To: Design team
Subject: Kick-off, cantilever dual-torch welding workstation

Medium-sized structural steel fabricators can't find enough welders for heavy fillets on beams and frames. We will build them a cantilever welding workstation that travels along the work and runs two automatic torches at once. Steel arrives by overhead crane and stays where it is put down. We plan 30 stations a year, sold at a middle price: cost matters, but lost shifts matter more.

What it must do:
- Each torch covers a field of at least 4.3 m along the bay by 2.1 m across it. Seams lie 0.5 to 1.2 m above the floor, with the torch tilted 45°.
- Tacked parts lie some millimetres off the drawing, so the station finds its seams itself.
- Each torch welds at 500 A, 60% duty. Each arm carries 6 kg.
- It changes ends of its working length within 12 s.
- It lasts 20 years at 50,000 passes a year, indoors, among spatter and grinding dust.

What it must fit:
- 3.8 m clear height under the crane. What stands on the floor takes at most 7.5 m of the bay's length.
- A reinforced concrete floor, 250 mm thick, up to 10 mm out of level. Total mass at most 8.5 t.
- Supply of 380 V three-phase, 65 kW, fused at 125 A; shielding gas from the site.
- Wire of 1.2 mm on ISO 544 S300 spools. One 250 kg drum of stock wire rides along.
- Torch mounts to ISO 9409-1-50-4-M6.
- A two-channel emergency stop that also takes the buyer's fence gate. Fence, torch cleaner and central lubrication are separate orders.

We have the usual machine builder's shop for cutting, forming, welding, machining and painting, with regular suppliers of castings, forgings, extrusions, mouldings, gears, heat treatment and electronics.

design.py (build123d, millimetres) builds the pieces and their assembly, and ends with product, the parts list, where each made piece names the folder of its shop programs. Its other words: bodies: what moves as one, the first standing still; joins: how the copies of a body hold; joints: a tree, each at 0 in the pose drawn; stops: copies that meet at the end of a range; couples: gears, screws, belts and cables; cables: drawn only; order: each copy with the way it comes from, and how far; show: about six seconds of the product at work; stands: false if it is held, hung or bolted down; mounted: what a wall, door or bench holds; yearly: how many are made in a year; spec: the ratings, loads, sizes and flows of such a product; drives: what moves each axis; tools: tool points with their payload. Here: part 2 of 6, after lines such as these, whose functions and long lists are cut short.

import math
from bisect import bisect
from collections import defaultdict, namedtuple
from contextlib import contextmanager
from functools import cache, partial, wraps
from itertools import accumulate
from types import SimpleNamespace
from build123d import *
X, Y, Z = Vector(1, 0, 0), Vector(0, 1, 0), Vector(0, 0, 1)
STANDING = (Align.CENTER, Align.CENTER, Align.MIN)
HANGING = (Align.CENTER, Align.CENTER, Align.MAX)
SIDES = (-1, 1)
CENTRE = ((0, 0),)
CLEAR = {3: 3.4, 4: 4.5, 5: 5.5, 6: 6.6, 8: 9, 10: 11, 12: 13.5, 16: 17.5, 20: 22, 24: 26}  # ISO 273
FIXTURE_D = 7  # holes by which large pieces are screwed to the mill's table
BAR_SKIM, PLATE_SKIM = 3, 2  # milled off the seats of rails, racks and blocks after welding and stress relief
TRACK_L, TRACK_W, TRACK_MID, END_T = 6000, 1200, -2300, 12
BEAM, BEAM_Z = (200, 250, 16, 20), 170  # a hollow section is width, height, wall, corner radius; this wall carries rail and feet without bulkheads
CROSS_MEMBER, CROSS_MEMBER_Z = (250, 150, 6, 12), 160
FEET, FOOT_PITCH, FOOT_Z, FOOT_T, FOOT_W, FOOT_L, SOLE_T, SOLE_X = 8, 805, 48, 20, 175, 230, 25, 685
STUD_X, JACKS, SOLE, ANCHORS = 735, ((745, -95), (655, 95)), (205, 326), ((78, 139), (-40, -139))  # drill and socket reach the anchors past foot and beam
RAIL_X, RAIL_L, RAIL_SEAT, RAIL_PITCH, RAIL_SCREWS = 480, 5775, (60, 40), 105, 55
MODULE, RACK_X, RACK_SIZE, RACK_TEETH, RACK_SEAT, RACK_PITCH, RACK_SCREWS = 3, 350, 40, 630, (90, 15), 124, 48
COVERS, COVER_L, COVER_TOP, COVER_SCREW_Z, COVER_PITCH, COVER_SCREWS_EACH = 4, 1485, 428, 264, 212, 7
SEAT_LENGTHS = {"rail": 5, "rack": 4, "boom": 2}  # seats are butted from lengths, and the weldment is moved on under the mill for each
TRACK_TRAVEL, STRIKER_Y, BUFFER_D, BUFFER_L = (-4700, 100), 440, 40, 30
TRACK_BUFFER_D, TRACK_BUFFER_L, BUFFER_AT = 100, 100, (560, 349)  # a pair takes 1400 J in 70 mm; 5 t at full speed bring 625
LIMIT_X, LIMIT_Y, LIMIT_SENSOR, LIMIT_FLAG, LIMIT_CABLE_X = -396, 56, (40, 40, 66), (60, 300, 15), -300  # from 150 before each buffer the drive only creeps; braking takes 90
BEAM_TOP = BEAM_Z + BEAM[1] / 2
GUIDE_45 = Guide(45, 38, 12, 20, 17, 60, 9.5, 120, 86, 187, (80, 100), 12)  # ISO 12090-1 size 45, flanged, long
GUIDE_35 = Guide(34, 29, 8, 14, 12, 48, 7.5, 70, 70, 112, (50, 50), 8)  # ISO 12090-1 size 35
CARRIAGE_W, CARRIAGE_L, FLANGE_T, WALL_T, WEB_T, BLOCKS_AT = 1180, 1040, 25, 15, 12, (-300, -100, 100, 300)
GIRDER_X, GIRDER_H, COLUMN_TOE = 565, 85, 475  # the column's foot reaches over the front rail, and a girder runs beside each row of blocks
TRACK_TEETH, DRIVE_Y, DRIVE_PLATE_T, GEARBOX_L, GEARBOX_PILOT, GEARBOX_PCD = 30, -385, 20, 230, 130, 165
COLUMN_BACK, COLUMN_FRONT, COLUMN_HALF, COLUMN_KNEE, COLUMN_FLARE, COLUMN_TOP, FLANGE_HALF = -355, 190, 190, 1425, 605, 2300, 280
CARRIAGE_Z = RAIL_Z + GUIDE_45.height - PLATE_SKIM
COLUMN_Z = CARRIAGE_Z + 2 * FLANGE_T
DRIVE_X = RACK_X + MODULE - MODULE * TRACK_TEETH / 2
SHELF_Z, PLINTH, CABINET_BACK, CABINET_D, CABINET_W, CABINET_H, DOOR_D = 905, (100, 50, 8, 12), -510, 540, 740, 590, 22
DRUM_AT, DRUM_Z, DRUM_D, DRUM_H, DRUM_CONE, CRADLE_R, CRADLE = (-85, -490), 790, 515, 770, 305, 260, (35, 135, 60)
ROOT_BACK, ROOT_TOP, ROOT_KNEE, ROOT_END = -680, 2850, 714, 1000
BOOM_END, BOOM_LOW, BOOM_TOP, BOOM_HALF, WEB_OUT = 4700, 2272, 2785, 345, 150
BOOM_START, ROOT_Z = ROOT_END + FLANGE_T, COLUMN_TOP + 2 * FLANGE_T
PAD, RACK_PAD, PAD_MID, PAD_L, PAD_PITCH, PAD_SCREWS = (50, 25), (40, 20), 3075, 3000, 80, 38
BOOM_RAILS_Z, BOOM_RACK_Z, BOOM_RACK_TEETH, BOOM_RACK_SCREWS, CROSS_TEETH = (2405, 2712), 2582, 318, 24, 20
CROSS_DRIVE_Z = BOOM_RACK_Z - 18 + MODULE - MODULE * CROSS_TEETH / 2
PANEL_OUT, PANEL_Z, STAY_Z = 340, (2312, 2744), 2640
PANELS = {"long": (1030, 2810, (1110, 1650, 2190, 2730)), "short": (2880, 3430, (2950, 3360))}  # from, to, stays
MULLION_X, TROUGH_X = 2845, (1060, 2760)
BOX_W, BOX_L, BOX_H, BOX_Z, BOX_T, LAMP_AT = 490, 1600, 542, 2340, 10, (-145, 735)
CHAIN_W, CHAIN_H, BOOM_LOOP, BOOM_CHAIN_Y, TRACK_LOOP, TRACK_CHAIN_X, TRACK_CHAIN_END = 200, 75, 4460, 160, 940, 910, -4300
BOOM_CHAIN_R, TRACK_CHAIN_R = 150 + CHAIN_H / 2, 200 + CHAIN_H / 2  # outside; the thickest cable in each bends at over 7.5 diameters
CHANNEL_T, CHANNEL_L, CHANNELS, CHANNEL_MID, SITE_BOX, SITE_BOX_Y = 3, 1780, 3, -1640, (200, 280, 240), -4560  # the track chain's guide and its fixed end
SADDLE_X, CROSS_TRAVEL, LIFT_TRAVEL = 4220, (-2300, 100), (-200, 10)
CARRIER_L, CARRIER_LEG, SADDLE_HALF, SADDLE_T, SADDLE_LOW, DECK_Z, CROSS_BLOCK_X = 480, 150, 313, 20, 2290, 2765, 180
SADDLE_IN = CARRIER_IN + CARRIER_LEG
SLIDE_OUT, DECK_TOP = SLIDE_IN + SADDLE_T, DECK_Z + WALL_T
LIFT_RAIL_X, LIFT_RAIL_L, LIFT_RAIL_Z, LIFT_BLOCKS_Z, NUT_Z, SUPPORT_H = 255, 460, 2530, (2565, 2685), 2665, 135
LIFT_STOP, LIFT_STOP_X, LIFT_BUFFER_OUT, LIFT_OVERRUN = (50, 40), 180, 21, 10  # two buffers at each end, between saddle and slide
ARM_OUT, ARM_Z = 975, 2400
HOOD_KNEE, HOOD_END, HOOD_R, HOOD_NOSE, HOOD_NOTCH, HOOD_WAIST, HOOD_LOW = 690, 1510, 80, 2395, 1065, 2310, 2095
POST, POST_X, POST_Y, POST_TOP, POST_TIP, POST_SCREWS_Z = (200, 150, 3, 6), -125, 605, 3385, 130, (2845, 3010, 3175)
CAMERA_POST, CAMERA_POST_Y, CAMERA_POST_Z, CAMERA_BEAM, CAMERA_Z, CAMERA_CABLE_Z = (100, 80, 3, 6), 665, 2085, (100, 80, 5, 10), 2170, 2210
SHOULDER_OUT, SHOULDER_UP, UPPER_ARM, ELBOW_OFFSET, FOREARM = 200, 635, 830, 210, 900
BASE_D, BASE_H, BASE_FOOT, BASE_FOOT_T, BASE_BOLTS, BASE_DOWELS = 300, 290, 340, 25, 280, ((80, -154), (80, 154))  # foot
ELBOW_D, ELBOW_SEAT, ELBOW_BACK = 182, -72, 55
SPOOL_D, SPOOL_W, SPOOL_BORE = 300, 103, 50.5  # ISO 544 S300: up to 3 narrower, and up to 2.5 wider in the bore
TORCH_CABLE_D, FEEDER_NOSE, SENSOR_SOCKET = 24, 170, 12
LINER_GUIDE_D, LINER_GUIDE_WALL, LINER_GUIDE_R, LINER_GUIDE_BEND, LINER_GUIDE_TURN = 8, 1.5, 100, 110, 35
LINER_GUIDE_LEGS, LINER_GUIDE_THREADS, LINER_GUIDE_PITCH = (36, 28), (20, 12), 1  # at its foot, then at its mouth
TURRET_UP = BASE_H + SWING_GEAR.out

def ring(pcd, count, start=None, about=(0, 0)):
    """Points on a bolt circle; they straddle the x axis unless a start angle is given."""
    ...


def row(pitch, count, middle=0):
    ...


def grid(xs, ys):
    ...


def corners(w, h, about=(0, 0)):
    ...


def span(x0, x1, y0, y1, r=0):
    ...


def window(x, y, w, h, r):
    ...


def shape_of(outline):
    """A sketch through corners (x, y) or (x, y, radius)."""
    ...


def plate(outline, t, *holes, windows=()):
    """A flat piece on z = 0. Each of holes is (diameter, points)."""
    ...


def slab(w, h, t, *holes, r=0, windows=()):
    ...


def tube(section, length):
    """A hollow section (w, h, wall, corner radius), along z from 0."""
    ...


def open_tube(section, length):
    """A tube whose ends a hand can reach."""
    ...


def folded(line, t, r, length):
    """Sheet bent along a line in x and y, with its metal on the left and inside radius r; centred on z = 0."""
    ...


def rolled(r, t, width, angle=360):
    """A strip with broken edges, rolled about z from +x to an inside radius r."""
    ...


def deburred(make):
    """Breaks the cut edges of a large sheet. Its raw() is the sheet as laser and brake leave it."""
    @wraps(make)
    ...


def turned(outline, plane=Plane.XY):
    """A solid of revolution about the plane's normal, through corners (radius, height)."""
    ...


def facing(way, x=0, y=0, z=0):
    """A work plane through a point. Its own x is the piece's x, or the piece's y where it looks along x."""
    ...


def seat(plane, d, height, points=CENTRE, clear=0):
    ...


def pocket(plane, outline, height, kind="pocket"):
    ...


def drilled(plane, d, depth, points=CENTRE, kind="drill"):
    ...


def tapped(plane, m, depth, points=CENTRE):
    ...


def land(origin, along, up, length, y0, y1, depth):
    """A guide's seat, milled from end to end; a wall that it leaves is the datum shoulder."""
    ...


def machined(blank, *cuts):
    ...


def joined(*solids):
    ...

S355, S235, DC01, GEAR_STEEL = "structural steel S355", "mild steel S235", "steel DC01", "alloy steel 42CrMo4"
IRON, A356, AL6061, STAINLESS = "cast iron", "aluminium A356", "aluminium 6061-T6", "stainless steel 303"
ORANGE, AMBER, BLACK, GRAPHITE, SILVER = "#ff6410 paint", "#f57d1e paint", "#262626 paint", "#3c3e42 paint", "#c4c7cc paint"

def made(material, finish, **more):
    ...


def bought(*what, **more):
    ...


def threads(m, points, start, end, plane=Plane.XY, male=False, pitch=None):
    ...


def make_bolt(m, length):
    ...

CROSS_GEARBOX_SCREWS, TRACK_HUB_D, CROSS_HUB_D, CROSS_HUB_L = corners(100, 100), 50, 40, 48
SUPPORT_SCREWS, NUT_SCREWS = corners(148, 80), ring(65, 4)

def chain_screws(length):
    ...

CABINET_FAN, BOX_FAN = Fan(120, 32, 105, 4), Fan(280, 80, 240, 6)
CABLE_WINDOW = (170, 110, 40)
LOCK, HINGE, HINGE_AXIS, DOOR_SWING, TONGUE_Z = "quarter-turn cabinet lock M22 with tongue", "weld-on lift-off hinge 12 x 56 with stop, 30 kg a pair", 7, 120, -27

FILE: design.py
@bought(HINGE, "zinc steel", 30, material=S235)
def make_hinge_socket_half():
    return joined(turned([(0, 28), (6, 28), (6, 0), (3.6, 0), (3.6, 22), (0, 22)], facing(Y, z=HINGE_AXIS)), plate(span(-14, -1, 1, 28), 3))


PENDANT_DROP, PENDANT_PEG = 180, (20, 80)  # a peg on its back keeps it in its holder as the carriage brakes


@bought("teach pendant 24 V with enabling switch and two-channel emergency stop button", "#e4e8e8 plastic", 1100, material="PC")
def make_teach_pendant():
    with BuildPart() as pendant:
        with BuildSketch():
            RectangleRounded(290, 330, 40)
        extrude(amount=50)
        fillet(pendant.edges().group_by(Axis.Z)[-1], 12)
        fillet(pendant.edges().group_by(Axis.Z)[0], 4)
        with Locations((0, PENDANT_PEG[1])):
            Cylinder(PENDANT_PEG[0] / 2, 15, align=HANGING)
        with Locations((-35, -10, 50)):
            Box(160, 230, 6, mode=Mode.SUBTRACT)
        with Locations((90, -35, 50)), GridLocations(32, 36, 2, 5):
            Box(22, 24, 6)
        with Locations((90, 110, 50)):
            Cylinder(11, 14, align=STANDING)
            with Locations((0, 0, 14)):
                Cylinder(20, 14, align=STANDING)
    return pendant.part


@bought("welding wire drum, 250 kg of 1.2 mm wire, with conical hood", "#2e2e30 plastic", 262000, material="card")
def make_wire_drum():
    r = DRUM_D / 2
    return turned([(0, 0), (r, 0), (r, DRUM_H - 20), (r + 3, DRUM_H - 20), (r + 3, DRUM_H, 10), (42, DRUM_H + DRUM_CONE, 8), (8, DRUM_H + DRUM_CONE), (8, DRUM_H + DRUM_CONE - 6),
                   (38, DRUM_H + DRUM_CONE - 6), (r - 6, DRUM_H - 4), (r - 6, 600), (170, 600), (170, 10), (0, 10)])


@bought("welding wire spool S300, 15 kg", "#d6d6d6 plastic", 15800, material="PS")
def make_wire_spool():
    r, bore = SPOOL_D / 2, SPOOL_BORE / 2
    return turned([(bore, 0), (r, 0, 2), (r, 6), (r - 8, 6), (r - 8, SPOOL_W - 6), (r, SPOOL_W - 6), (r, SPOOL_W, 2), (bore, SPOOL_W)])


FEEDER_FACE, FEEDER_FOOT = facing(Y, y=ELBOW_BACK), corners(80, 50, (-140, 0))
FEEDER_INLET, FEEDER_INLET_L = facing(-X, -343, 8), 16  # tapped M8x1 for the liner's guide


@bought("four-roll wire feeder with 42 V 100 W motor, gas valve, water couplings and torch connector, insulated from its foot", "aluminium", 4500,
        threads(6, FEEDER_FOOT, 0, -15, FEEDER_FACE) + threads(LINER_GUIDE_D, CENTRE, 0, -FEEDER_INLET_L, FEEDER_INLET, pitch=LINER_GUIDE_PITCH), "aluminium")
def make_wire_feeder():
    """Along the forearm's axis."""
    nose = turned([(0, -80), (48, -80), (48, 80, 10), (22, 100), (22, FEEDER_NOSE), (0, FEEDER_NOSE)], facing(X))
    with BuildPart() as feeder:
        add(nose)
        with Locations((-150, 5, 0)):
            Box(150, 100, 100)
        with Locations((-80, 0, 5)):
            Box(14, 100, 140)
        with Locations((-268, 8, 0)):
            Cylinder(76, 76, rotation=(90, 0, 0))
        with Locations((-190, -10, 50), (-105, -10, 50)):  # tension knobs
            Cylinder(9, 70, align=STANDING)
        with Locations((-180, -15, -80)):  # motor
            Cylinder(38, 120, rotation=(90, 0, 0))
    return machined(feeder.part, drilled(FEEDER_FACE, 6, 15, FEEDER_FOOT), drilled(facing(Y, -268, 46), 16, 5),
                    seat(FEEDER_INLET, 20, 2), drilled(FEEDER_INLET, LINER_GUIDE_D, FEEDER_INLET_L))


CLAMP_EYE, GROMMET_D = (32, 30), 14


@cache
def make_grommet(d, sheet):
    r = GROMMET_D / 2
    return turned([(d / 2, -sheet - 3), (r - 1, -sheet - 3), (r + 1, -sheet), (r, -sheet), (r, 0), (r + 3, 0), (r + 3, 3, 1), (d / 2, 3)])


@bought("cable clamp, bore 44", "zinc steel", 80)
def make_cable_clamp():
    with BuildPart() as clamp:
        with BuildSketch(Plane.XZ):
            Polygon((-8, 0), (8, 0), (8, 3), (22, 8), (14, 14), (6, 4), (-8, 4), align=None)
            with Locations(CLAMP_EYE):
                Circle(25)
                Circle(22, mode=Mode.SUBTRACT)
        extrude(amount=8, both=True)
        Cylinder(CLEAR[6] / 2, 10, mode=Mode.SUBTRACT)
    return clamp.part


JUNCTION, JUNCTION_Y, SLIDE_EARTH = (120, 80, 80), 770, (165, 485)
CAMERA_FOOT = grid([0], row(130, 2))


@bought("3D vision camera 24 V with Ethernet", "aluminium", 1900, material="aluminium")
def make_vision_camera():
    with BuildPart() as camera:
        Box(70, 150, 6, align=STANDING)
        with Locations((0, 0, 6)):
            Box(220, 100, 64, align=STANDING)
            fillet(camera.edges().filter_by(Axis.Z).group_by(SortBy.LENGTH)[-1], 12)
            with GridLocations(164, 1, 2, 1):  # the lenses look down past the outrigger
                Cylinder(20, 14, align=HANGING)
        with Locations(*CAMERA_FOOT):
            Cylinder(CLEAR[5] / 2, 6, align=STANDING, mode=Mode.SUBTRACT)
    return camera.part


@bought("hexagon standoff M3 x 10, male and female", "brass", 2, threads(3, CENTRE, 10, 3) + threads(3, CENTRE, 0, -6, male=True), "brass")
def make_standoff():
    with BuildPart() as post:
        with BuildSketch():
            RegularPolygon(2.75, 6, major_radius=False)
        extrude(amount=10)
        Cylinder(1.5, 6, align=HANGING)
    return machined(post.part, drilled(facing(Z, z=10), 3, 7))


# ---------------------------------------------------------------- track
BEAM_L = TRACK_L - 2 * END_T
COVER_HOLES = row(COVER_PITCH, COVER_SCREWS_EACH)
COVER_LINE = [(TRACK_W / 2 + 2, 248), (TRACK_W / 2 + 2, 306), (TRACK_W / 2 + 18, 306), (TRACK_W / 2 + 18, COVER_TOP), (RAIL_X + 8, COVER_TOP)]


SeatBar = namedtuple("SeatBar", "w h screw pitch holes across shoulder")  # w and h as sawn
SEAT_BARS = {"Rail seat": SeatBar(*RAIL_SEAT, GUIDE_45.screw, RAIL_PITCH, RAIL_SCREWS // SEAT_LENGTHS["rail"], 0, GUIDE_45.rail_w / 2),
             "Rack seat": SeatBar(RACK_SEAT[0], RACK_SEAT[1] + BAR_SKIM, 8, RACK_PITCH, RACK_SCREWS // SEAT_LENGTHS["rack"], 25 - RACK_SEAT[0] / 2, None),
             "Boom pad": SeatBar(*PAD, GUIDE_35.screw, PAD_PITCH, PAD_SCREWS // SEAT_LENGTHS["boom"], 0, GUIDE_35.rail_w / 2),
             "Boom rack pad": SeatBar(RACK_PAD[0], RACK_PAD[1] + BAR_SKIM, 8, RACK_PITCH, BOOM_RACK_SCREWS // SEAT_LENGTHS["boom"], 0, None)}


def seat_land(bar):
    return land((0, 0, bar.h - BAR_SKIM), X, Z, bar.pitch * bar.holes, -(bar.shoulder or bar.w / 2 + 5), bar.w / 2 + 5, BAR_SKIM)


def seat_bar(name):
    bar = SEAT_BARS[name]
    return machined(slab(bar.pitch * bar.holes - 1, bar.w, bar.h, (bar.screw, grid(row(bar.pitch, bar.holes), [bar.across]))), seat_land(bar))


def seat_row(name, lengths, middle=0):
    return row(SEAT_BARS[name].pitch * SEAT_BARS[name].holes, SEAT_LENGTHS[lengths], middle)


@made(S355, ORANGE)
def make_track_beam():
    holes = [(COVER_SCREW_Z - BEAM_Z, z + u) for z in row(COVER_L, COVERS, BEAM_L / 2) for u in COVER_HOLES]
    return machined(tube(BEAM, BEAM_L), drilled(facing(X, BEAM[0] / 2), 6, BEAM[2], holes))


@made(S355, ORANGE)
def make_cross_member():
    length = TRACK_W - 2 * BEAM[0]
    return machined(tube(CROSS_MEMBER, length), drilled(facing(-Y, y=-CROSS_MEMBER[1] / 2, z=length / 2), 9, CROSS_MEMBER[2]))  # vent


@made(S355, ORANGE)
@deburred
def make_track_end_plate():
    half = [(TRACK_W / 2, 45), (TRACK_W / 2, 305), (400, 305), (400, 250, 6)]
    return plate(half + [(-x, *rest) for x, *rest in half[::-1]], END_T)


@made(S355, ORANGE)
def make_rail_seat():
    return seat_bar("Rail seat")


@made(S355, ORANGE)
def make_rack_seat():
    return seat_bar("Rack seat")


@made(S355, ORANGE)
def make_foot_plate():
    x = TRACK_W / 2
    return plate([(0, -FOOT_L / 2), (FOOT_W, -FOOT_L / 2, 10), (FOOT_W, FOOT_L / 2, 10), (0, FOOT_L / 2)], FOOT_T,
                 (CLEAR[24], [(STUD_X - x, 0)]), (20, [(u - x, v) for u, v in JACKS]))


@made(S355, ORANGE)
def make_foot_gusset():
    return plate([(0, 0), (170, 0), (170, 8), (70, 90), (0, 90)], WEB_T)


@made(S355, ORANGE, threads=threads(24, [(STUD_X - SOLE_X, 0)], SOLE_T, 0))
@deburred
def make_sole_plate():
    return slab(*SOLE, SOLE_T, (24, [(STUD_X - SOLE_X, 0)]), (CLEAR[20], ANCHORS), r=15)


@made(S355, ORANGE)
def make_limit_flag():
    return slab(*LIMIT_FLAG)


@made(S355, ORANGE)
def make_end_block():
    inner, foot, r = RAIL_X + 5 - BUFFER_AT[0], BEAM_TOP - BUFFER_AT[1], TRACK_BUFFER_D / 2
    return plate([(inner, foot), (36, foot), (36, foot + 17), (r + 1, foot + 22), (r + 1, r), (inner, r)], FLANGE_T, (12, CENTRE))


@made(DC01, ORANGE)
@deburred
def make_rail_cover():
    return machined(folded(COVER_LINE, 2, 2, COVER_L - 1), seat(facing(X, TRACK_W / 2), CLEAR[6] + 1, 2, grid([COVER_SCREW_Z], COVER_HOLES)))


@made(DC01, ORANGE)
def make_cover_cap():
    return plate([(0, 0), (128, 0), (128, 50, 2), (0, 50)], 2)


CHANNEL_ANCHORS, CHANNEL_LIP = row(1400, 2), CHAIN_W / 2 + 32
CHAIN_STUDS = [(v, row(CHANNEL_L, CHANNELS, CHANNEL_MID)[0] - u) for u, v in chain_screws(-TRACK_CHAIN_END)]
SITE_BOX_FEET = grid([0], row(SITE_BOX[1] + 30, 2))


@made(S235, BLACK)
@deburred
def make_chain_channel():
    """Guides the chain's lower run; two lugs hold it down."""
    w = CHAIN_W / 2 + 4 + CHANNEL_T
    return machined(folded([(-w, 60), (-w, 0), (w, 0), (w, 60)], CHANNEL_T, CHANNEL_T, CHANNEL_L - 2), drilled(facing(-Y), 6, CHANNEL_T, CHAIN_STUDS))


@made(S235, BLACK)
def make_channel_lug():
    return plate(span(CHAIN_W / 2 + 4 + CHANNEL_T - CHANNEL_LIP, 18, -20, 20), 10, (CLEAR[8], CENTRE))


@bought("weld-in stud M6 x 20", "bare steel", 4, threads(6, CENTRE, 5, 20, male=True), S235)
def make_chain_stud():  # plug-welded from below
    return turned(span(0, 3, 0, 20))


@bought("concrete screw anchor 8 x 70, hexagon 13", "zinc steel", 10)
def make_small_anchor():  # its length and mass in the floor are left off
    return make_bolt(8, 10)


SITE_UNIT = "connection box with lockable isolator 400 V 125 A, welding and gas sockets, two-channel emergency stop button, and sockets for gate switch and more stop buttons"


@bought(SITE_UNIT, "#e8c020 paint", 7000)
def make_site_box():
    return joined(slab(*SITE_BOX, r=8), slab(60, SITE_BOX[1] + 60, 10, (CLEAR[8], SITE_BOX_FEET), r=8))


@bought(SITE_UNIT, "#d02020 plastic", 30, material="PA6")
def make_emergency_stop_button():
    return turned([(0, 0), (15, 0), (15, 11), (10, 11), (10, 20), (20, 20), (20, 39, 6), (0, 39)])


# ---------------------------------------------------------------- carriage and column
BLOCK_SCREWS = [(x + v, y + u) for x, y in grid(row(2 * RAIL_X, 2), BLOCKS_AT) for u, v in corners(*GUIDE_45.holes)]
COLUMN_BOLT_ROWS = [(Y * s, grid((-400, -275, -185, -75, 15, 135), [s * 240])) for s in SIDES] + [(X * s, grid([x], row(112, 3))) for s, x in zip(SIDES, (-400, 240))]
COLUMN_BOLT_ROWS += [(X, grid([390], row(480, 2)))]
COLUMN_BOLTS = [p for _, bolts in COLUMN_BOLT_ROWS for p in bolts]
ROOT_GUSSETS = row(210, 6, 136)
ROOT_BOLTS = grid([x + u for x in ROOT_GUSSETS[:-1] for u in (50, 145)], row(480, 2))
DRIVE_SCREWS = corners(230, 140, (-15, 0))
CARRIAGE_FIXTURE, DRIVE_FIXTURE = grid(row(780, 2), (-500, -60, 60, 500)), corners(210, 70)
CHAIN_ARM_AT, CHAIN_ARM_T, CHAIN_ARM_ANGLE = (360, 400), 10, 36  # it reaches out and back to the chain's moving end
CHAIN_ARM_REACH = (TRACK_CHAIN_X - CHAIN_ARM_AT[0]) / math.cos(math.radians(CHAIN_ARM_ANGLE))
CHAIN_ARM_SCREWS = ring(70, 2, 90 + CHAIN_ARM_ANGLE, CHAIN_ARM_AT)
DRUM_PLATE_Z, DRUM_SCREWS = 650, grid(row(165, 4, (COLUMN_BACK + COLUMN_FRONT) / 2), (675, 750))
BRACE_Y, BRACE_TIP, BRACE_HEEL, BRACE_FLANGE = 135, (640, -30), (0, -335), (610, 50, 10)
CABLE_HOLE_Z = 275  # in each cabinet
CABINETS_Z = [SHELF_Z + PLINTH[0] + k * CABINET_H for k in range(2)]
SHAFT_X, SHAFT, HAND_HOLE, HAND_HOLES_Z = -140, (220, 200, 40), (250, 220, 50), (1130, 1950)
DIAPHRAGMS_Z, TIE_BAR_X = (SHELF_Z - 45, COLUMN_KNEE - 45), -280
CABLE_SHAFT, HAND_SCREWS = window(SHAFT_X, 0, *SHAFT), corners(HAND_HOLE[0] + 26, HAND_HOLE[1] + 26)


def carriage_cuts():
    top = facing(Z, z=FLANGE_T)
    half = GUIDE_45.width / 2  # only the front row of blocks lies against a shoulder
    lands = [land((s * RAIL_X, 0, PLATE_SKIM), Y * s, -Z, CARRIAGE_L, -half - 2 * (s < 0), half + 2, PLATE_SKIM) for s in SIDES]
    return [seat(top.offset(-13), 20, 13, BLOCK_SCREWS), *lands]


@deburred
def carriage_blank():
    drive = [(DRIVE_X + x, DRIVE_Y + y) for x, y in DRIVE_SCREWS]
    quarter = [(CARRIAGE_W / 2, STRIKER_Y - FLANGE_T, 0), (RAIL_X, STRIKER_Y - FLANGE_T, 12), (RAIL_X, CARRIAGE_L / 2, 15)]  # its corners clear the buffers
    half = [(x, -y, r) for x, y, r in quarter[::-1]] + quarter
    return plate(half + [(-x, -y, r) for x, y, r in half], FLANGE_T, (24, COLUMN_BOLTS), (12, drive), (GEARBOX_PILOT + 10, [(DRIVE_X, DRIVE_Y)]),
                (8, CHAIN_ARM_SCREWS), (CLEAR[12], BLOCK_SCREWS), (FIXTURE_D, CARRIAGE_FIXTURE),
                (5, slot_screws(LIMIT_X, LIMIT_Y, *LIMIT_SENSOR)), (26, [(LIMIT_CABLE_X, LIMIT_Y)]))


@made(S355, ORANGE)
def make_carriage_plate():
    return machined(carriage_blank(), *carriage_cuts())


@made(S355, BLACK)
@deburred
def make_carriage_rib():
    return plate([(-408, 0), (408, 0), (408, -32), (342, -32, 12), (342, -110), (315, -135), (-315, -135), (-365, -70), (-408, -70)], FLANGE_T)


@made(S355, BLACK)
def make_carriage_girder():
    return plate(span(FLANGE_T - STRIKER_Y, STRIKER_Y - FLANGE_T, -GIRDER_H, 0), FLANGE_T)


@made(S355, BLACK)
def make_striker():
    r, low = TRACK_BUFFER_D / 2, -GIRDER_H - 3
    return plate([(4 - r, low), (r - 20, low), (r, low + 20), (r, FLANGE_T), (4 - r, FLANGE_T)], FLANGE_T)


def drive_plate_blank():
    return plate(span(-160, 125, -95, 95, 10), DRIVE_PLATE_T, (14.5, DRIVE_SCREWS), (10, ring(GEARBOX_PCD, 4)), (GEARBOX_PILOT - 6, CENTRE), (FIXTURE_D, DRIVE_FIXTURE))


def drive_plate_cuts():
    return [seat(facing(Z, z=-0.5), GEARBOX_PILOT, DRIVE_PLATE_T + 0.5, clear=GEARBOX_PILOT - 6)]


@made(S355, "zinc steel")
def make_drive_plate():  # its wide screw holes set the backlash
    return machined(drive_plate_blank(), *drive_plate_cuts())


@made(S235, BLACK)
@deburred
def make_chain_arm():
    top, low, t = CARRIAGE_Z + FLANGE_T, CHANNEL_T + 2 * TRACK_CHAIN_R - CHAIN_H, CHAIN_ARM_T
    arm = folded([(-25, top), (80, top), (80, top + 100), (400, top + 100), (400, low - t), (CHAIN_ARM_REACH + 80, low - t)], t, 1.5 * t, 120)
    return machined(arm, drilled(facing(Y, y=top + t), CLEAR[8], t, ring(70, 2)), drilled(facing(Y, CHAIN_ARM_REACH, low), 6, t, ring(150, 2, -CHAIN_ARM_ANGLE)))


@made(S355, AMBER)
@deburred
def make_column_foot():
    return plate(span(-460, COLUMN_TOE, -FLANGE_HALF, FLANGE_HALF, 10), FLANGE_T, (CLEAR[24], COLUMN_BOLTS), (26, [(LIMIT_CABLE_X, LIMIT_Y)]))


def column_side(*windows):
    h = COLUMN_TOP - COLUMN_Z
    return plate([(COLUMN_BACK, 0), (COLUMN_FRONT, 0), (COLUMN_FRONT, COLUMN_KNEE - COLUMN_Z, 48), (COLUMN_FLARE, h), (COLUMN_BACK, h)], WALL_T, windows=windows)


@made(S355, BLACK)
@deburred
def make_column_near_side():
    return machined(column_side(), seat(facing(Z, y=-COLUMN_Z), 12, WALL_T, DRUM_SCREWS))


@made(S355, BLACK)
@deburred
def make_column_far_side():
    """With the cable entry and two hand holes"""
    places = [(SHAFT_X, z - COLUMN_Z) for z in HAND_HOLES_Z]
    blank = column_side(window(-30, 110, *CABLE_WINDOW), *[window(*p, *HAND_HOLE) for p in places])
    return machined(blank, seat(Plane.XY, 6, WALL_T, [(x + u, z + v) for x, z in places for u, v in HAND_SCREWS]))


@made(S235, BLACK)
@deburred
def make_hand_hole_cover():
    return slab(HAND_HOLE[0] + 60, HAND_HOLE[1] + 60, 3, (CLEAR[6] + 1, HAND_SCREWS), r=15)


@made(S355, BLACK)
def make_cable_tie_bar():  # the harness is strapped to it, and hangs clear of the windows' edges
    return slab(INNER_W, 50, 6, windows=[window(x, 0, 24, 10, 4) for x in row(40, 6)])


@cache
def make_edge_guard(w, h, r, t):
    """A rubber strip round a window in a plate that lies on z = 0"""
    rim = lambda more, z, high: Pos(0, 0, z) * plate(window(0, 0, w + 2 * more, h + 2 * more, r + more), high, windows=[window(0, 0, w - 6, h - 6, r - 3)])
    return joined(rim(1, -3, 3), rim(0, 0, t), rim(1, t, 3))


INNER_W = 2 * (COLUMN_HALF - WALL_T)


@made(S355, BLACK)
@deburred
def make_column_back():
    return plate(span(-INNER_W / 2, INNER_W / 2, 0, COLUMN_TOP - COLUMN_Z), WEB_T, windows=[window(0, z + CABLE_HOLE_Z - COLUMN_Z, *CABLE_WINDOW) for z in CABINETS_Z])


@made(S355, BLACK)
@deburred
def make_column_front():
    return folded([(COLUMN_FRONT, 0), (COLUMN_FRONT, COLUMN_KNEE - COLUMN_Z), (COLUMN_FLARE - 3, COLUMN_TOP - COLUMN_Z - 6)], WEB_T, 3 * WEB_T, INNER_W)


@made(S355, BLACK)
def make_column_diaphragm():
    return plate(span(COLUMN_BACK + WEB_T, COLUMN_FRONT - WEB_T, -INNER_W / 2, INNER_W / 2, 20), WEB_T, windows=[CABLE_SHAFT])


@made(S355, BLACK)
@deburred
def make_column_head():
    return plate(span(-450, 630, -FLANGE_HALF, FLANGE_HALF, 10), FLANGE_T, (24, ROOT_BOLTS), windows=[CABLE_SHAFT])


def gusset(w, h):
    return plate([(0, 0), (w, 0), (w, 15), (12, h), (0, h)], WEB_T)


@made(S355, BLACK)
def make_column_gusset():
    return gusset(82, 190)


@made(S355, BLACK)
@deburred
def make_toe_gusset():
    return gusset(COLUMN_TOE - COLUMN_FRONT - 5, 360)

@made(S355, BLACK)
@deburred
def make_shelf_brace():
    return plate([(0, -30), (95, -30), (95, -5), (BRACE_TIP[0], -5), BRACE_TIP, BRACE_HEEL], WEB_T)


@made(S355, BLACK)
@deburred
def make_brace_flange():
    return slab(*BRACE_FLANGE)


def pan(w, h, depth, t):
    """A tray on z = 0 with four flanges toward -z and open corners."""
    trough = lambda across, along: folded([(across / 2, -depth), (across / 2, 0), (-across / 2, 0), (-across / 2, -depth)], t, t, along - 5 * t)
    return joined(Plane.XZ * trough(w, h), Plane.YZ * trough(h, w))


@made(S235, AMBER)
@deburred
def make_cabinet_shelf():
    return pan(655, 800, 30, 5)


PLINTH_Y, CABINET_BOLTS = CABINET_W / 2 - 28, corners(440, CABINET_W - 56, (-CABINET_D / 2, 0))


@made(S355, AMBER)
def make_cabinet_plinth():
    return machined(open_tube(PLINTH, CABINET_D), drilled(facing(X, PLINTH[0] / 2), 8, PLINTH[2], grid([0], row(440, 2, CABINET_D / 2))))


@made(S355, BLACK)
@deburred
def make_drum_shelf():
    back = -COLUMN_HALF - DRUM_AT[1]
    return plate([(-270, back), (-295, -295, 270), (295, -295, 270), (270, back)], WEB_T)


@made(S355, BLACK)
@deburred
def make_drum_wall_plate():
    return plate(span(COLUMN_BACK, COLUMN_FRONT, DRUM_PLATE_Z, DRUM_Z - WEB_T), WEB_T, (CLEAR[12], DRUM_SCREWS))


@made(S355, BLACK)
@deburred
def make_drum_bracket():
    return plate([(0, 0), (480, 0), (480, 15), (0, 125)], WEB_T)


@made(S235, AMBER)
def make_cradle_foot_ring():
    return rolled(CRADLE_R, 5, CRADLE[0])


@made(S235, AMBER)
def make_cradle_top_ring():
    return rolled(CRADLE_R, 5, CRADLE[2])


@made(S235, AMBER)
def make_cradle_post():
    return slab(44, CRADLE[1], 5)


# ---------------------------------------------------------------- cabinets
PANEL_FACE, PANEL_T, FAN_X, VENTS_Z, DOOR_EARTH, COLUMN_EARTH = 35, 5, -400, (110, 480), (250, -240), (130, 1305)
SLOTS = {"amplifier": (-210, 420, 240, 220, 260), "controller": (-210, 160, 240, 200, 220), "cross": (-30, 440, 85, 180, 200), "lift": (65, 440, 85, 180, 200),
         "large": (190, 420, 140, 220, 220), "supply": (300, 420, 50, 200, 125), "contactor": (-30, 130, 85, 120, 130), "small": (50, 130, 45, 120, 115),
         "earth": (150, 245, 60, 40, 40), "second": (270, 205, 85, 120, 130), "relay": (98, 130, 35, 120, 115)}  # across, up, sizes
BOARD, BOARD_AT, BOARD_SCREWS = (200, 90), (225, 72), corners(190, 80) + grid(row(68, 3), [17]) + [(30, -40)]
BOARD_TERMINALS, BOARD_HEADER = grid(row(17, 10), [37]), (4, -38)
SWITCH_AT, LOCK_AT, LATCH_AT, HOLDER_AT, PENDANT_LEAN, PENDANT_CABLE_AT = (-280, 190), (-290, 55), (-310, 0), (135, 225), 18, (-60, -170)


def slot_screws(x, y, w, h, depth):
    return grid([x], row(h + 16, 2, y))


@made(DC01, AMBER)
@deburred
def make_cabinet_shell():
    w = CABINET_W / 2
    shell = folded([(-CABINET_D, -w), (0, -w), (0, w), (-CABINET_D, w)], 2, 2, CABINET_H)
    inlet, outlet = (facing(Y, FAN_X, w - 2, z - CABINET_H / 2) for z in VENTS_Z)
    return machined(shell, pocket(facing(-X, z=CABLE_HOLE_Z - CABINET_H / 2), window(0, 0, *CABLE_WINDOW), 2), seat(inlet, CLEAR[4], 2, corners(CABINET_FAN.pitch, CABINET_FAN.pitch)),
                    *[pocket(vent, window(0, y, 90, 7, 3), 2) for vent in (inlet, outlet) for y in row(11, 9)])


@made(DC01, AMBER)
@deburred
def make_cabinet_deck():
    w = CABINET_W / 2 - 2
    return plate([(-CABINET_D, -w), (-2, -w, 3), (-2, w, 3), (-CABINET_D, w)], 2, (CLEAR[8], CABINET_BOLTS))


@made(S235, AMBER)
def make_mounting_panel():
    """Its face lies on z = 0, x runs to the right and y up from the cabinet's floor."""
    blank = Pos(0, CABINET_H / 2) * (Plane.XZ * folded([(335, 2 - PANEL_FACE), (335, 0), (-335, 0), (-335, 2 - PANEL_FACE)], PANEL_T, 1.5 * PANEL_T, CABINET_H - 40))
    return machined(blank, drilled(Plane.XY, 5, PANEL_T, [p for slot in SLOTS.values() for p in slot_screws(*slot)]),
                    pocket(facing(Z, z=-PANEL_T), window(0, CABLE_HOLE_Z, *CABLE_WINDOW), PANEL_T), drilled(facing(Z, *BOARD_AT), 3, PANEL_T, BOARD_SCREWS))


@made(S235, AMBER)
def make_lock_keeper():
    return plate(span(0, 30, -12, 12), 3)


@made(DC01, AMBER)
@deburred
def make_upper_door():
    return machined(pan(CABINET_W, CABINET_H - 6, DOOR_D, 2), drilled(Plane.XY, 22.3, 2, [LATCH_AT]))


@made(DC01, AMBER)
@deburred
def make_lower_door():
    return machined(pan(CABINET_W, CABINET_H - 6, DOOR_D, 2), drilled(Plane.XY, 22.3, 2, [SWITCH_AT, LOCK_AT]), drilled(Plane.XY, GROMMET_D, 2, [PENDANT_CABLE_AT]))


@made(DC01, SILVER)
@deburred
def make_pendant_holder():
    """x runs out from the door, y up."""
    down, out = Vector(0, -1).rotate(Axis.Z, PENDANT_LEAN), Vector(1, 0).rotate(Axis.Z, PENDANT_LEAN)
    foot = Vector(30, 0) + down * 345
    blank = folded([tuple(p)[:2] for p in (foot + out * 45, foot, Vector(30, 0), Vector(0, 0))], 2, 2, 240)
    return machined(blank, drilled(Plane(Vector(30, 0) + down * (PENDANT_DROP - PENDANT_PEG[1]) + out, Z, out), PENDANT_PEG[0] + 2, 4))


@made(DC01, SILVER)
def make_pendant_cheek():
    return plate([(0, -8), (30.4, -8), (30.4 + 252 * math.tan(math.radians(PENDANT_LEAN)), -260), (0, -190)], 2)


HOOK = (10, 260, 70, 60, 18)  # wire, stem, reach, lip, bend radius
HOOKS_AT, HOOK_PITCH, HOOK_BAR_Y, CLIPS_Z = (120, 25), 120, -90, (25, 250, 565)


@made(S355, SILVER)
def make_cable_hook():
    d, stem, reach, lip, r = HOOK
    with BuildPart() as hook:
        with BuildLine():
            FilletPolyline((0, 0), (stem, 0), (stem, reach), (stem - lip, reach), radius=r)
        with BuildSketch(Plane.YZ):
            Circle(d / 2)
        sweep()
    return hook.part


@made(S235, SILVER)
def make_hook_bar():
    return slab(HOOK_PITCH + HOOK[0], 14, 4, r=2)


@made(DC01, SILVER)
def make_corner_clip():
    w = CABINET_W / 2
    return folded([(0, 25 - w), (0, -w), (-16, -w)], 2, 4, 36)


@made(AL6061, "aluminium")
def make_label_frame():
    return slab(105, 56, 2, r=3, windows=[span(-36, 36, -8, 8, 2)])


@made("FR4", "green plastic")
def make_brake_board():
    return slab(*BOARD, 1.6, (3.2, BOARD_SCREWS))


# ---------------------------------------------------------------- boom
BOX_BOLTS = grid(row(460, 2), row(180, 3, 2590))
BOX_CABLE_Z, HATCH_AT, HATCH_SCREWS = 2770, (-235, 2800), corners(60, 54)
LID_SCREWS = corners(BOX_W - 120, BOX_L - BOX_T)
WELDING_UNITS = {"Welding power source": ((320, 560, 400), (-490, 490)), "Torch cooler": ((320, 260, 340), (0,))}
BOX_BACK, SERVICE_OPENING, SERVICE_SCREWS = facing(-X, -BOX_W / 2, 0, BOX_H / 2), (1500, 430, 20), grid(row(480, 4), row(460, 2))
AIR_INLET, AIR_INLETS_Y = (300, 500, 10), row(720, 2)  # 2.8 m/s at the fans' full flow
FILTER_SCREWS = corners(AIR_INLET[0] + 22, AIR_INLET[1] + 22)
UNITS_X, BOX_FANS, BOX_EARTH = -55, grid((-480, 480), [300]), (300, 500)
WEB_H = BOOM_TOP - BOOM_LOW - 2 * WALL_T
BOOM_CHAIN_RUNS = (BOOM_LOOP - TROUGH_X[1] - 10, 200)
TRACK_CHAIN_RUNS = (TRACK_LOOP - TRACK_CHAIN_END, TRACK_LOOP - CHAIN_ARM_AT[1] - CHAIN_ARM_REACH * math.sin(math.radians(CHAIN_ARM_ANGLE)) + 25)
RISER = span(1130, 1430, -110, 110, 40)  # where the cables leave the boom


@made(S355, BLACK)
@deburred
def make_root_flange():
    half = [(ROOT_BACK, -COLUMN_HALF), (-500, -COLUMN_HALF, 15), (-500, -FLANGE_HALF, 10), (ROOT_KNEE - 24, -FLANGE_HALF, 10), (ROOT_KNEE - 24, -COLUMN_HALF, 15), (ROOT_KNEE, -COLUMN_HALF)]
    return plate(half + [(x, -y, *r) for x, y, *r in half[::-1]], FLANGE_T, (CLEAR[24], ROOT_BOLTS), windows=[CABLE_SHAFT])


@made(S355, BLACK)
@deburred
def make_root_side():
    low, top, end = BOOM_LOW + WALL_T - ROOT_Z, ROOT_TOP - ROOT_Z, BOOM_TOP - WALL_T - ROOT_Z
    return plate([(ROOT_BACK, 0), (ROOT_KNEE, 0), (ROOT_KNEE, low), (ROOT_END, low), (ROOT_END, end), (ROOT_KNEE, top, 48), (ROOT_BACK, top)], WALL_T,
                 (6, [(HATCH_AT[0] + x, HATCH_AT[1] - ROOT_Z + y) for x, y in HATCH_SCREWS]), (40, [(HATCH_AT[0], HATCH_AT[1] - ROOT_Z)]))


@made(S355, BLACK)
@deburred
def make_tall_gusset():
    return gusset(85, 360)


@made(S355, BLACK)
@deburred
def make_root_top():
    blank, top = folded([(ROOT_END, BOOM_TOP - WALL_T - ROOT_TOP), (ROOT_KNEE, 0), (ROOT_BACK, 0)], WEB_T, 3 * WEB_T, INNER_W), facing(Y, SHAFT_X)
    return machined(blank, pocket(top.offset(-WEB_T), window(0, 0, *HAND_HOLE), WEB_T), drilled(top, 6, WEB_T, HAND_SCREWS))  # hand hole over the harness


@made(S355, BLACK)
@deburred
def make_root_floor():
    return slab(ROOT_END - ROOT_KNEE, INNER_W, WEB_T)


@made(S355, BLACK)
@deburred
def make_root_back():
    return plate(span(-265, 265, -FLANGE_T, ROOT_TOP - ROOT_Z, 10), 20, (16, [(y, z - ROOT_Z) for y, z in BOX_BOLTS]), windows=[window(0, BOX_CABLE_Z - ROOT_Z, *CABLE_WINDOW)])


@made(S355, BLACK)
@deburred
def make_box_ledge():
    """The rear box stands on it while its screws go in."""
    return plate(span(-65, 0, -265, 265), WALL_T)


@made(S235, BLACK)
def make_root_hatch():
    return slab(85, 78, 5, (CLEAR[6], HATCH_SCREWS), r=5)


@made(S355, BLACK)
@deburred
def make_boom_joint_plate():
    return slab(2 * BOOM_HALF, BOOM_TOP - BOOM_LOW, FLANGE_T, windows=[span(-110, 110, -60, 180, 40)])


@made(S355, BLACK)
@deburred
def make_boom_tip_plate():
    return slab(2 * BOOM_HALF, BOOM_TOP - BOOM_LOW, WEB_T)


@made(S355, BLACK)
def make_boom_web():
    return slab(BOOM_END - BOOM_START, WEB_H, WEB_T)


@made(S355, BLACK)
def make_boom_diaphragm():
    return slab(2 * (WEB_OUT - WEB_T), WEB_H, WEB_T, r=20, windows=[span(-70, 70, -150, 150, 60)])


@made(S355, AMBER)
@deburred
def make_boom_bottom_flange():
    return plate(span(BOOM_START, BOOM_END, -BOOM_HALF, BOOM_HALF), WALL_T)


TROUGH_SCREWS = grid((1500, 2700), row(500, 2))


@made(S355, AMBER)
@deburred
def make_boom_top_flange():
    chains = [(BOOM_LOOP + x, s * BOOM_CHAIN_Y + y) for s in SIDES for x, y in chain_screws(BOOM_CHAIN_RUNS[0])]
    return plate(span(BOOM_START, BOOM_END, -BOOM_HALF, BOOM_HALF), WALL_T, (6, chains + TROUGH_SCREWS), windows=[RISER])


@made(S355, BLACK)
def make_boom_pad():
    return seat_bar("Boom pad")


@made(S355, BLACK)
def make_boom_rack_pad():
    return seat_bar("Boom rack pad")


@made(S355, BLACK)
def make_boom_stop():
    return plate(span(0, 72, -25, 25), WALL_T, (8, [(50, 0)]))


STAY = (35, 35)


@made(S355, BLACK)
def make_panel_stay():
    return machined(slab(*STAY, PANEL_OUT - WEB_OUT), tapped(facing(Z, z=PANEL_OUT - WEB_OUT), 6, 14))


def boom_panel(start, end, stays):
    """Its back lies on z = 0, with y = 0 at the stays."""
    low, high = (z - STAY_Z for z in PANEL_Z)
    blank = Plane.YZ * folded([(high, -14), (high, 2), (low, 2), (low, -14)], 2, 2, end - start)
    return machined(blank, seat(Plane.XY, CLEAR[6] + 1, 2, grid(row((stays[-1] - stays[0]) / (len(stays) - 1), len(stays)), [0])))


@made(DC01, "#161616 paint")
@deburred
def make_long_boom_panel():
    return boom_panel(*PANELS["long"])


@made(DC01, "#161616 paint")
@deburred
def make_short_boom_panel():
    return boom_panel(*PANELS["short"])


MULLION = (50, 20, 2, 8)


@made(S235, GRAPHITE)
def make_panel_mullion():
    at = STAY_Z - PANEL_Z[0]
    return machined(open_tube(MULLION, PANEL_Z[1] - PANEL_Z[0]), drilled(facing(Y, y=10, z=at), 12, 2), drilled(facing(-Y, y=-10, z=at), CLEAR[6], 2))


@made(DC01, BLACK)
@deburred
def make_cable_trough():
    start, end = TROUGH_X
    blank = Pos((start + end) / 2, 0) * (Plane.YZ * folded([(-280, 95), (-280, 0), (280, 0), (280, 95)], 2, 2, end - start))
    dips = Plane.XZ * shape_of([(start, 55), (1230, 88), (1570, 88), (1800, 68), (2150, 68), (2420, 95), (2420, 99), (start, 99)])
    with BuildPart() as trough:
        add(blank)
        extrude(dips, amount=300, both=True, mode=Mode.SUBTRACT)
    return machined(trough.part, pocket(facing(-Y, y=290), [(start - 1, 22), (1400, 22), (1560, 99), (start - 1, 99)], 20),
                    pocket(Plane.XY, RISER, 2), seat(Plane.XY, CLEAR[6] + 1, 2, TROUGH_SCREWS))


@made(S235, "#323232 paint")
@deburred
def make_rear_box_shell():
    shell = Plane.XZ * folded([(-BOX_W / 2, BOX_H), (-BOX_W / 2, 0), (BOX_W / 2 - BOX_T, 0)], 5, 5, BOX_L - 2 * BOX_T)
    feet = [p for (w, length, _), places in WELDING_UNITS.values() for y in places for p in corners(w - 60, length - 60, (UNITS_X, y))]
    return machined(shell, seat(Plane.XY, CLEAR[8], 5, feet), pocket(BOX_BACK.offset(-5), window(0, 0, *SERVICE_OPENING), 5), drilled(BOX_BACK, 5, 5, SERVICE_SCREWS))


@made(DC01, "#323232 paint")
@deburred
def make_rear_box_panel():
    """The whole back comes off: for the cooler's filler and sight glass, and to draw a unit out."""
    return slab(BOX_L - 2 * BOX_T, BOX_H, 1.5, (CLEAR[5] + 1, SERVICE_SCREWS))


@bought("air inlet grille with filter mat, 340 x 540", "#323232 plastic", 700, material="ABS")
def make_air_filter():  # its mat is left off
    w, length, _ = AIR_INLET
    return slab(w + 40, length + 40, 8, (CLEAR[4], FILTER_SCREWS), r=8, windows=[window(x, 0, 20, length, 0) for x in row(25, 12)])


@made(S355, BLACK)
@deburred
def make_rear_box_front():
    return plate(span(BOX_T - BOX_L / 2, BOX_L / 2 - BOX_T, 0, BOX_H), BOX_T, (CLEAR[16], [(y, z - BOX_Z) for y, z in BOX_BOLTS]),
                 (6, [BOX_EARTH]), (BOX_FAN.square - 20, BOX_FANS), (CLEAR[6], [p for fan in BOX_FANS for p in corners(BOX_FAN.pitch, BOX_FAN.pitch, fan)]),
                 windows=[window(0, BOX_CABLE_Z - BOX_Z, *CABLE_WINDOW)])


@made(S355, AMBER)
@deburred
def make_rear_box_end():
    return machined(plate(span(-BOX_W / 2, BOX_W / 2, 0, BOX_H), BOX_T), tapped(facing(Y, 0, BOX_H, BOX_T / 2), 4, 12, grid(row(BOX_W - 120, 2), [0])))


@made(DC01, "#323232 paint")
@deburred
def make_rear_box_lid():
    return slab(BOX_W, BOX_L, 3, (CLEAR[4] + 1, LID_SCREWS), (22.3, [LAMP_AT]), (4, [(u, y + v) for y in AIR_INLETS_Y for u, v in FILTER_SCREWS]),
                windows=[window(0, y, *AIR_INLET) for y in AIR_INLETS_Y])


@made(S355, AMBER)
def make_lifting_lug():
    return plate([(0, 45), (75, 25, 30), (75, -30, 30), (15, -95), (0, -95)], 20, (32, [(40, 0)]))


# ---------------------------------------------------------------- saddle, lift and hood
CARRIERS = {"lower": (SADDLE_LOW + 3, 150, BOOM_RAILS_Z[0]), "upper": (DECK_Z - 1, 90, BOOM_RAILS_Z[1])}  # heel, upright leg, rail
CROSS_BLOCK_SCREWS = [p for x, z in grid(row(2 * CROSS_BLOCK_X, 2), BOOM_RAILS_Z) for p in corners(*GUIDE_35.holes, (x, z))]
LIFT_BLOCK_SCREWS = [p for x, z in grid(row(2 * LIFT_RAIL_X, 2), LIFT_BLOCKS_Z) for p in corners(*GUIDE_35.holes, (x, z))]
LIFT_RAIL_HOLES, SLIDE_H = (80, 6), DECK_Z - LIFT_TRAVEL[1] - LIFT_OVERRUN - ARM_Z
SLIDE_STOP_Z = DECK_Z - LIFT_TRAVEL[1] - BUFFER_L - SADDLE_T
SADDLE_STOP_Z = SLIDE_STOP_Z + LIFT_TRAVEL[0] - BUFFER_L - SADDLE_T
SADDLE_FIXTURE, SLIDE_FIXTURE = grid(row(400, 2), (60, 340)), grid(row(330, 2), (45, 285))
HOOD_SCREWS_Z, HOOD_SCREW_Y = (2350, 2700), 650
HOOD_SLOPE = [(HOOD_KNEE, DECK_TOP), (HOOD_END - HOOD_R - 6, HOOD_NOSE)]
POST_STAY, DECK_CABLES, CROSS_CABLE = (40, 12), (60, -87), (301, 408, 2301)


def carrier_lands(leg):
    return [land((PLATE_SKIM, leg / 2, z), Y, -X, leg, -65, 65, PLATE_SKIM) for z in row(2 * CROSS_BLOCK_X, 2, CARRIER_L / 2)]


def saddle_lands():
    """One lift rail lies against its shoulder, and the other is set by it."""
    h, half = DECK_Z - SADDLE_LOW, GUIDE_35.rail_w / 2
    return [land((s * LIFT_RAIL_X, h / 2, SADDLE_T - PLATE_SKIM), Y * -s, Z, h, -half - (s < 0), half + 8, PLATE_SKIM) for s in SIDES]


def slide_lands():
    half = GUIDE_35.width / 2
    return [land((s * LIFT_RAIL_X, SLIDE_H / 2, PLATE_SKIM), Y * s, -Z, SLIDE_H, -half - (s < 0), half + 10, PLATE_SKIM) for s in SIDES]


def carrier(heel, leg, rail):
    """An angle with its heel on the z axis: x runs outward, y toward the rail."""
    t = WALL_T
    angle = plate([(0, 0), (CARRIER_LEG, 0), (CARRIER_LEG, t), (t, t), (t, leg), (0, leg)], CARRIER_L)
    return machined(angle, seat(facing(X), CLEAR[8], t, [p for z in row(2 * CROSS_BLOCK_X, 2, CARRIER_L / 2) for p in corners(*GUIDE_35.holes, (abs(rail - heel), z))]), *carrier_lands(leg))


@made(S355, BLACK)
def make_lower_carrier():
    return carrier(*CARRIERS["lower"])


@made(S355, BLACK)
def make_upper_carrier():
    return carrier(*CARRIERS["upper"])


@deburred
def saddle_blank():
    z0, drive = SADDLE_LOW, CROSS_DRIVE_Z - SADDLE_LOW
    blank = plate(span(-SADDLE_HALF, SADDLE_HALF, 0, DECK_Z - z0), SADDLE_T, (FIXTURE_D, SADDLE_FIXTURE), (22, [(x, z - z0) for x, z in CROSS_BLOCK_SCREWS]),
                  (8, grid(row(2 * LIFT_RAIL_X, 2), row(*LIFT_RAIL_HOLES, LIFT_RAIL_Z - z0))), (14, grid(row(2 * CROSS_CABLE[0], 2), [CROSS_CABLE[2] - z0])),
                  windows=[span(-110, 110, drive - 110, drive + 110, 25)])
    return machined(blank, *[tapped(facing(X * s, s * SADDLE_HALF, -z0, SADDLE_T / 2), 6, 12, grid(HOOD_SCREWS_Z, [0])) for s in SIDES])


@made(S355, BLACK)
def make_saddle_plate():
    return machined(saddle_blank(), *saddle_lands())


@made(S355, BLACK)
def make_cross_drive_bracket():  # the gearbox shifts in its wide hole to set the backlash
    return plate(span(-75, 75, -135, 65, 8), WALL_T, (72, CENTRE), (8, CROSS_GEARBOX_SCREWS))


@made(S355, BLACK)
@deburred
def make_saddle_deck():
    at = lambda points: [(POST_X + x, POST_Y + y) for x, y in points]
    blank = plate(span(-SADDLE_HALF, SADDLE_HALF, SADDLE_IN, HOOD_KNEE - 2), WALL_T, (84, at(CENTRE)), (8, at(SUPPORT_SCREWS)), (66, at([DECK_CABLES])), (14, [CROSS_CABLE[:2]]))
    return machined(blank, *[tapped(facing(X * s, s * SADDLE_HALF, HOOD_SCREW_Y, WALL_T / 2), 6, 12) for s in SIDES])


@made(S355, BLACK)
def make_deck_cheek():
    """Keeps the deck square to the ball screw."""
    reach = HOOD_KNEE - 2 - SADDLE_IN - SADDLE_T
    return plate([(0, 0), (reach, 0), (reach, -40), (0, -300)], WALL_T)


@made(S355, BLACK)
def make_lift_stop():
    """Welded below and at its sides, with a buffer on top. Those on the slide rise to the deck, and come down on those of the saddle."""
    w, reach = LIFT_STOP
    return plate(span(-w / 2, w / 2, 0, reach), SADDLE_T, (8, [(0, LIFT_BUFFER_OUT)]))


@made(S355, BLACK)
def make_post_stay():
    return plate(span(-20, 20, 0, POST_SCREWS_Z[-1] - DECK_TOP + 25), POST_STAY[1], (6, [(0, z - DECK_TOP) for z in POST_SCREWS_Z]))


@deburred
def slide_blank():
    return plate(span(-295, 295, 0, SLIDE_H), SADDLE_T, (FIXTURE_D, SLIDE_FIXTURE), (CLEAR[8], [(x, z - ARM_Z) for x, z in LIFT_BLOCK_SCREWS]), windows=[span(-140, 140, 70, 200, 40)])


@made(S355, BLACK)
def make_lift_slide():
    return machined(slide_blank(), *slide_lands())


@made(S355, BLACK)
@deburred
def make_arm_plate():
    """The J1 motor lifts out through its large hole."""
    end = ARM_OUT + BASE_FOOT / 2 + 5
    return plate([(-215, SLIDE_OUT), (215, SLIDE_OUT), (215, end, 40), (-215, end, 40)], FLANGE_T, (20, corners(BASE_BOLTS, BASE_BOLTS, (0, ARM_OUT))),
                 (280, [(0, ARM_OUT)]), (10, [(y, ARM_OUT + x) for x, y in BASE_DOWELS]), (50, grid(row(-2 * POST_X, 2), [POST_Y]) + [(0, CAMERA_POST_Y)]), (5, slot_screws(0, JUNCTION_Y, *JUNCTION)))


@made(S355, BLACK)
@deburred
def make_lift_cheek():
    return plate([(0, 0), (660, 0), (660, 35), (170, 300), (0, 300)], WALL_T)


@made(S355, BLACK)
def make_nut_bracket():
    return plate([(-60, SLIDE_OUT - POST_Y), (60, SLIDE_OUT - POST_Y), (60, 52), (-60, 52)], SADDLE_T, (51, CENTRE), (CLEAR[8], NUT_SCREWS))


@made(DC01, "#2c2c2c paint")
@deburred
def make_hood_skirt():
    """z = 0 at its lower edge."""
    w, h = SADDLE_HALF + 2, DECK_TOP - HOOD_LOW
    blank = folded([(w, SADDLE_IN), (w, HOOD_END), (-w, HOOD_END), (-w, SADDLE_IN)], 2, HOOD_R - 2, 2 * h + 20)
    side = [(SADDLE_IN - 5, HOOD_WAIST), (HOOD_NOTCH, HOOD_WAIST), (HOOD_NOTCH, HOOD_LOW), (HOOD_END + 5, HOOD_LOW), (HOOD_END + 5, HOOD_NOSE), *HOOD_SLOPE[::-1], (SADDLE_IN - 5, DECK_TOP)]
    profile = Plane.YZ * shape_of([(y, z - HOOD_LOW) for y, z in side])
    with BuildPart() as skirt:
        add(blank)
        extrude(profile, amount=w + 5, both=True, mode=Mode.INTERSECT)
    return machined(skirt.part, drilled(facing(X, w, 0, -HOOD_LOW), CLEAR[6] + 1, 2 * w, hood_screws()))


def hood_screws():
    return grid([SADDLE_IN + SADDLE_T / 2], HOOD_SCREWS_Z) + [(HOOD_SCREW_Y, DECK_Z + WALL_T / 2)]


@made(DC01, "#2c2c2c paint")
@deburred
def make_hood_top():
    blank = Plane.YZ * folded([(y, z - HOOD_LOW) for y, z in [(HOOD_END, HOOD_NOSE), *HOOD_SLOPE[::-1]]], 2, 2, 2 * SADDLE_HALF + 10)
    plan = shape_of([(-SADDLE_HALF, 0), (SADDLE_HALF, 0), (SADDLE_HALF, HOOD_END - 2, HOOD_R - 1), (-SADDLE_HALF, HOOD_END - 2, HOOD_R - 1)])
    with BuildPart() as top:
        add(blank)
        extrude(plan, amount=1000, mode=Mode.INTERSECT)
    return top.part


def mitred(length):
    """A channel of the post's section, cut at 45 degrees through its axis at length; its back is +y."""
    w, h = POST[0] / 2, POST[1] / 2
    blank = Pos(0, 0, length) * folded([(w, -h), (w, h), (-w, h), (-w, -h)], POST[2], POST[2], 2 * length)
    with BuildPart() as part:
        add(blank)
        split(bisect_by=Plane((0, 0, length), z_dir=(0, -1, 1)), keep=Keep.BOTTOM)
        split(bisect_by=Plane.XY.offset(length + h - 2 * POST[2]), keep=Keep.BOTTOM)  # an open corner for the weld
    return part.part


POST_L, POST_ARM_L = POST_TOP - DECK_TOP - POST[1] / 2, POST_Y - POST_TIP
CHAIN_END_Z = BOOM_TOP + 2 * BOOM_CHAIN_R - CHAIN_H


@made(S235, "#2c2c2c paint")
@deburred
def make_cable_post():
    return machined(mitred(POST_L), drilled(facing(Y, y=POST[1] / 2), CLEAR[6] + 1, POST[2], [(0, DECK_TOP - z) for z in POST_SCREWS_Z]))


@made(S235, "#2c2c2c paint")
@deburred
def make_cable_post_arm():
    return mitred(POST_ARM_L)


@made(S235, "#2c2c2c paint")
def make_post_divider():
    return plate(span(0, POST[0], -POST[1], -POST[2]), POST[2])


@made(S235, BLACK)
def make_chain_hanger():
    """x from the side of the post, y up from the chain's underside."""
    holes = [(BOOM_LOOP + x - SADDLE_X - POST_X - POST[0] / 2, y) for x, y in chain_screws(BOOM_CHAIN_RUNS[1])]
    strap = folded([(0, POST_TOP - CHAIN_END_Z - 60), (0, -6), (40, -6)], 6, 9, 50)
    return joined(strap, facing(Y, y=-6) * plate([(30, -25), (75, -90), (110, -90), (110, 90), (75, 90), (30, 25)], 6, (6, holes)))


@made(S235, SILVER)
def make_camera_post():
    return machined(open_tube(CAMERA_POST, ARM_Z - CAMERA_POST_Z), drilled(facing(-Y, y=-CAMERA_POST[1] / 2, z=CAMERA_CABLE_Z - CAMERA_POST_Z), GROMMET_D, CAMERA_POST[2]))


CAMERA_AT, OUTRIGGER = (600, 125), (60, 80, 4, 8)  # outside the circle that reel and tray sweep
GUSSET_X, GUSSET_T, COUPLER, COUPLER_AT = 34, 6, (85, 60, 50), (110, 50)
CAMERA_BEAM_L, OUTRIGGER_L = CAMERA_POST_Y - CAMERA_POST[1] / 2 - 10, CAMERA_AT[0] - CAMERA_BEAM[0] / 2 + 85


@made(S235, SILVER)
def make_camera_beam():
    return open_tube(CAMERA_BEAM, CAMERA_BEAM_L)


@made(S235, SILVER)
def make_camera_gusset():
    """x from the post toward the boom, y up from the beam."""
    return plate([(0, 0), (265, 0), (265, 12), (225, 30, 10), (225, 110, 10), (0, 110)], GUSSET_T, (5, slot_screws(*COUPLER_AT, *COUPLER)))


@made(S235, SILVER)
def make_camera_outrigger():
    return machined(open_tube(OUTRIGGER, OUTRIGGER_L), drilled(facing(Y, 0, OUTRIGGER[1] / 2, CAMERA_AT[0] - CAMERA_BEAM[0] / 2), 5, OUTRIGGER[2], CAMERA_FOOT))


# ---------------------------------------------------------------- arm castings
UPRIGHT = Plane((0, 0, 0), Z, Y)  # rows: z, x from, x to, half width
SIDEWAYS = Plane((0, 0, 0), Z, -X)  # rows: z, y from, y to, half depth
LENGTHWAYS = Plane((0, 0, 0), X, -Y)  # rows: x, z from, z to, half width
SHOULDER_AT = dict(x=SHOULDER_OUT, z=SHOULDER_UP - TURRET_UP)
TURRET_ROWS = [(12, -126, 128, 124, 2.2), (70, -112, 182, 112, 2.8), (150, -20, 250, 90, 3.5), (215, 70, 288, 76, 4), (280, 102, 304, 70, 4)]
TURRET_ROOM = [(34, -50, 124, 102, 2.4), (70, -60, 164, 98, 2.8), (150, 4, 232, 77, 3.5), (225, 110, 272, 48, 3.5), (270, 150, 262, 36, 3)]
UPPER_ARM_ROWS = [(40, -166, -98, 88, 4), (130, -204, -108, 78, 4.5), (260, -232, -126, 72, 5), (590, -228, -130, 72, 5), (720, -204, -108, 72, 4.5), (800, -166, -92, 72, 4)]
UPPER_ARM_ROOM, UPPER_ARM_WALL = [(112, -193, -121, 79, 4), *[(*r[:4], 6) for r in UPPER_ARM_ROWS[2:4]], (735, -195, -113, 73, 4)], 14  # a squarer core keeps the corners as thin as the walls
ELBOW_ROWS = [(10, -80, 76, 46, 4), (90, -38, 108, 46, 5), (190, 58, 166, 46, 5), (262, 116, 176, 46, 4.5), (312, 142, 180, 36, 4)]
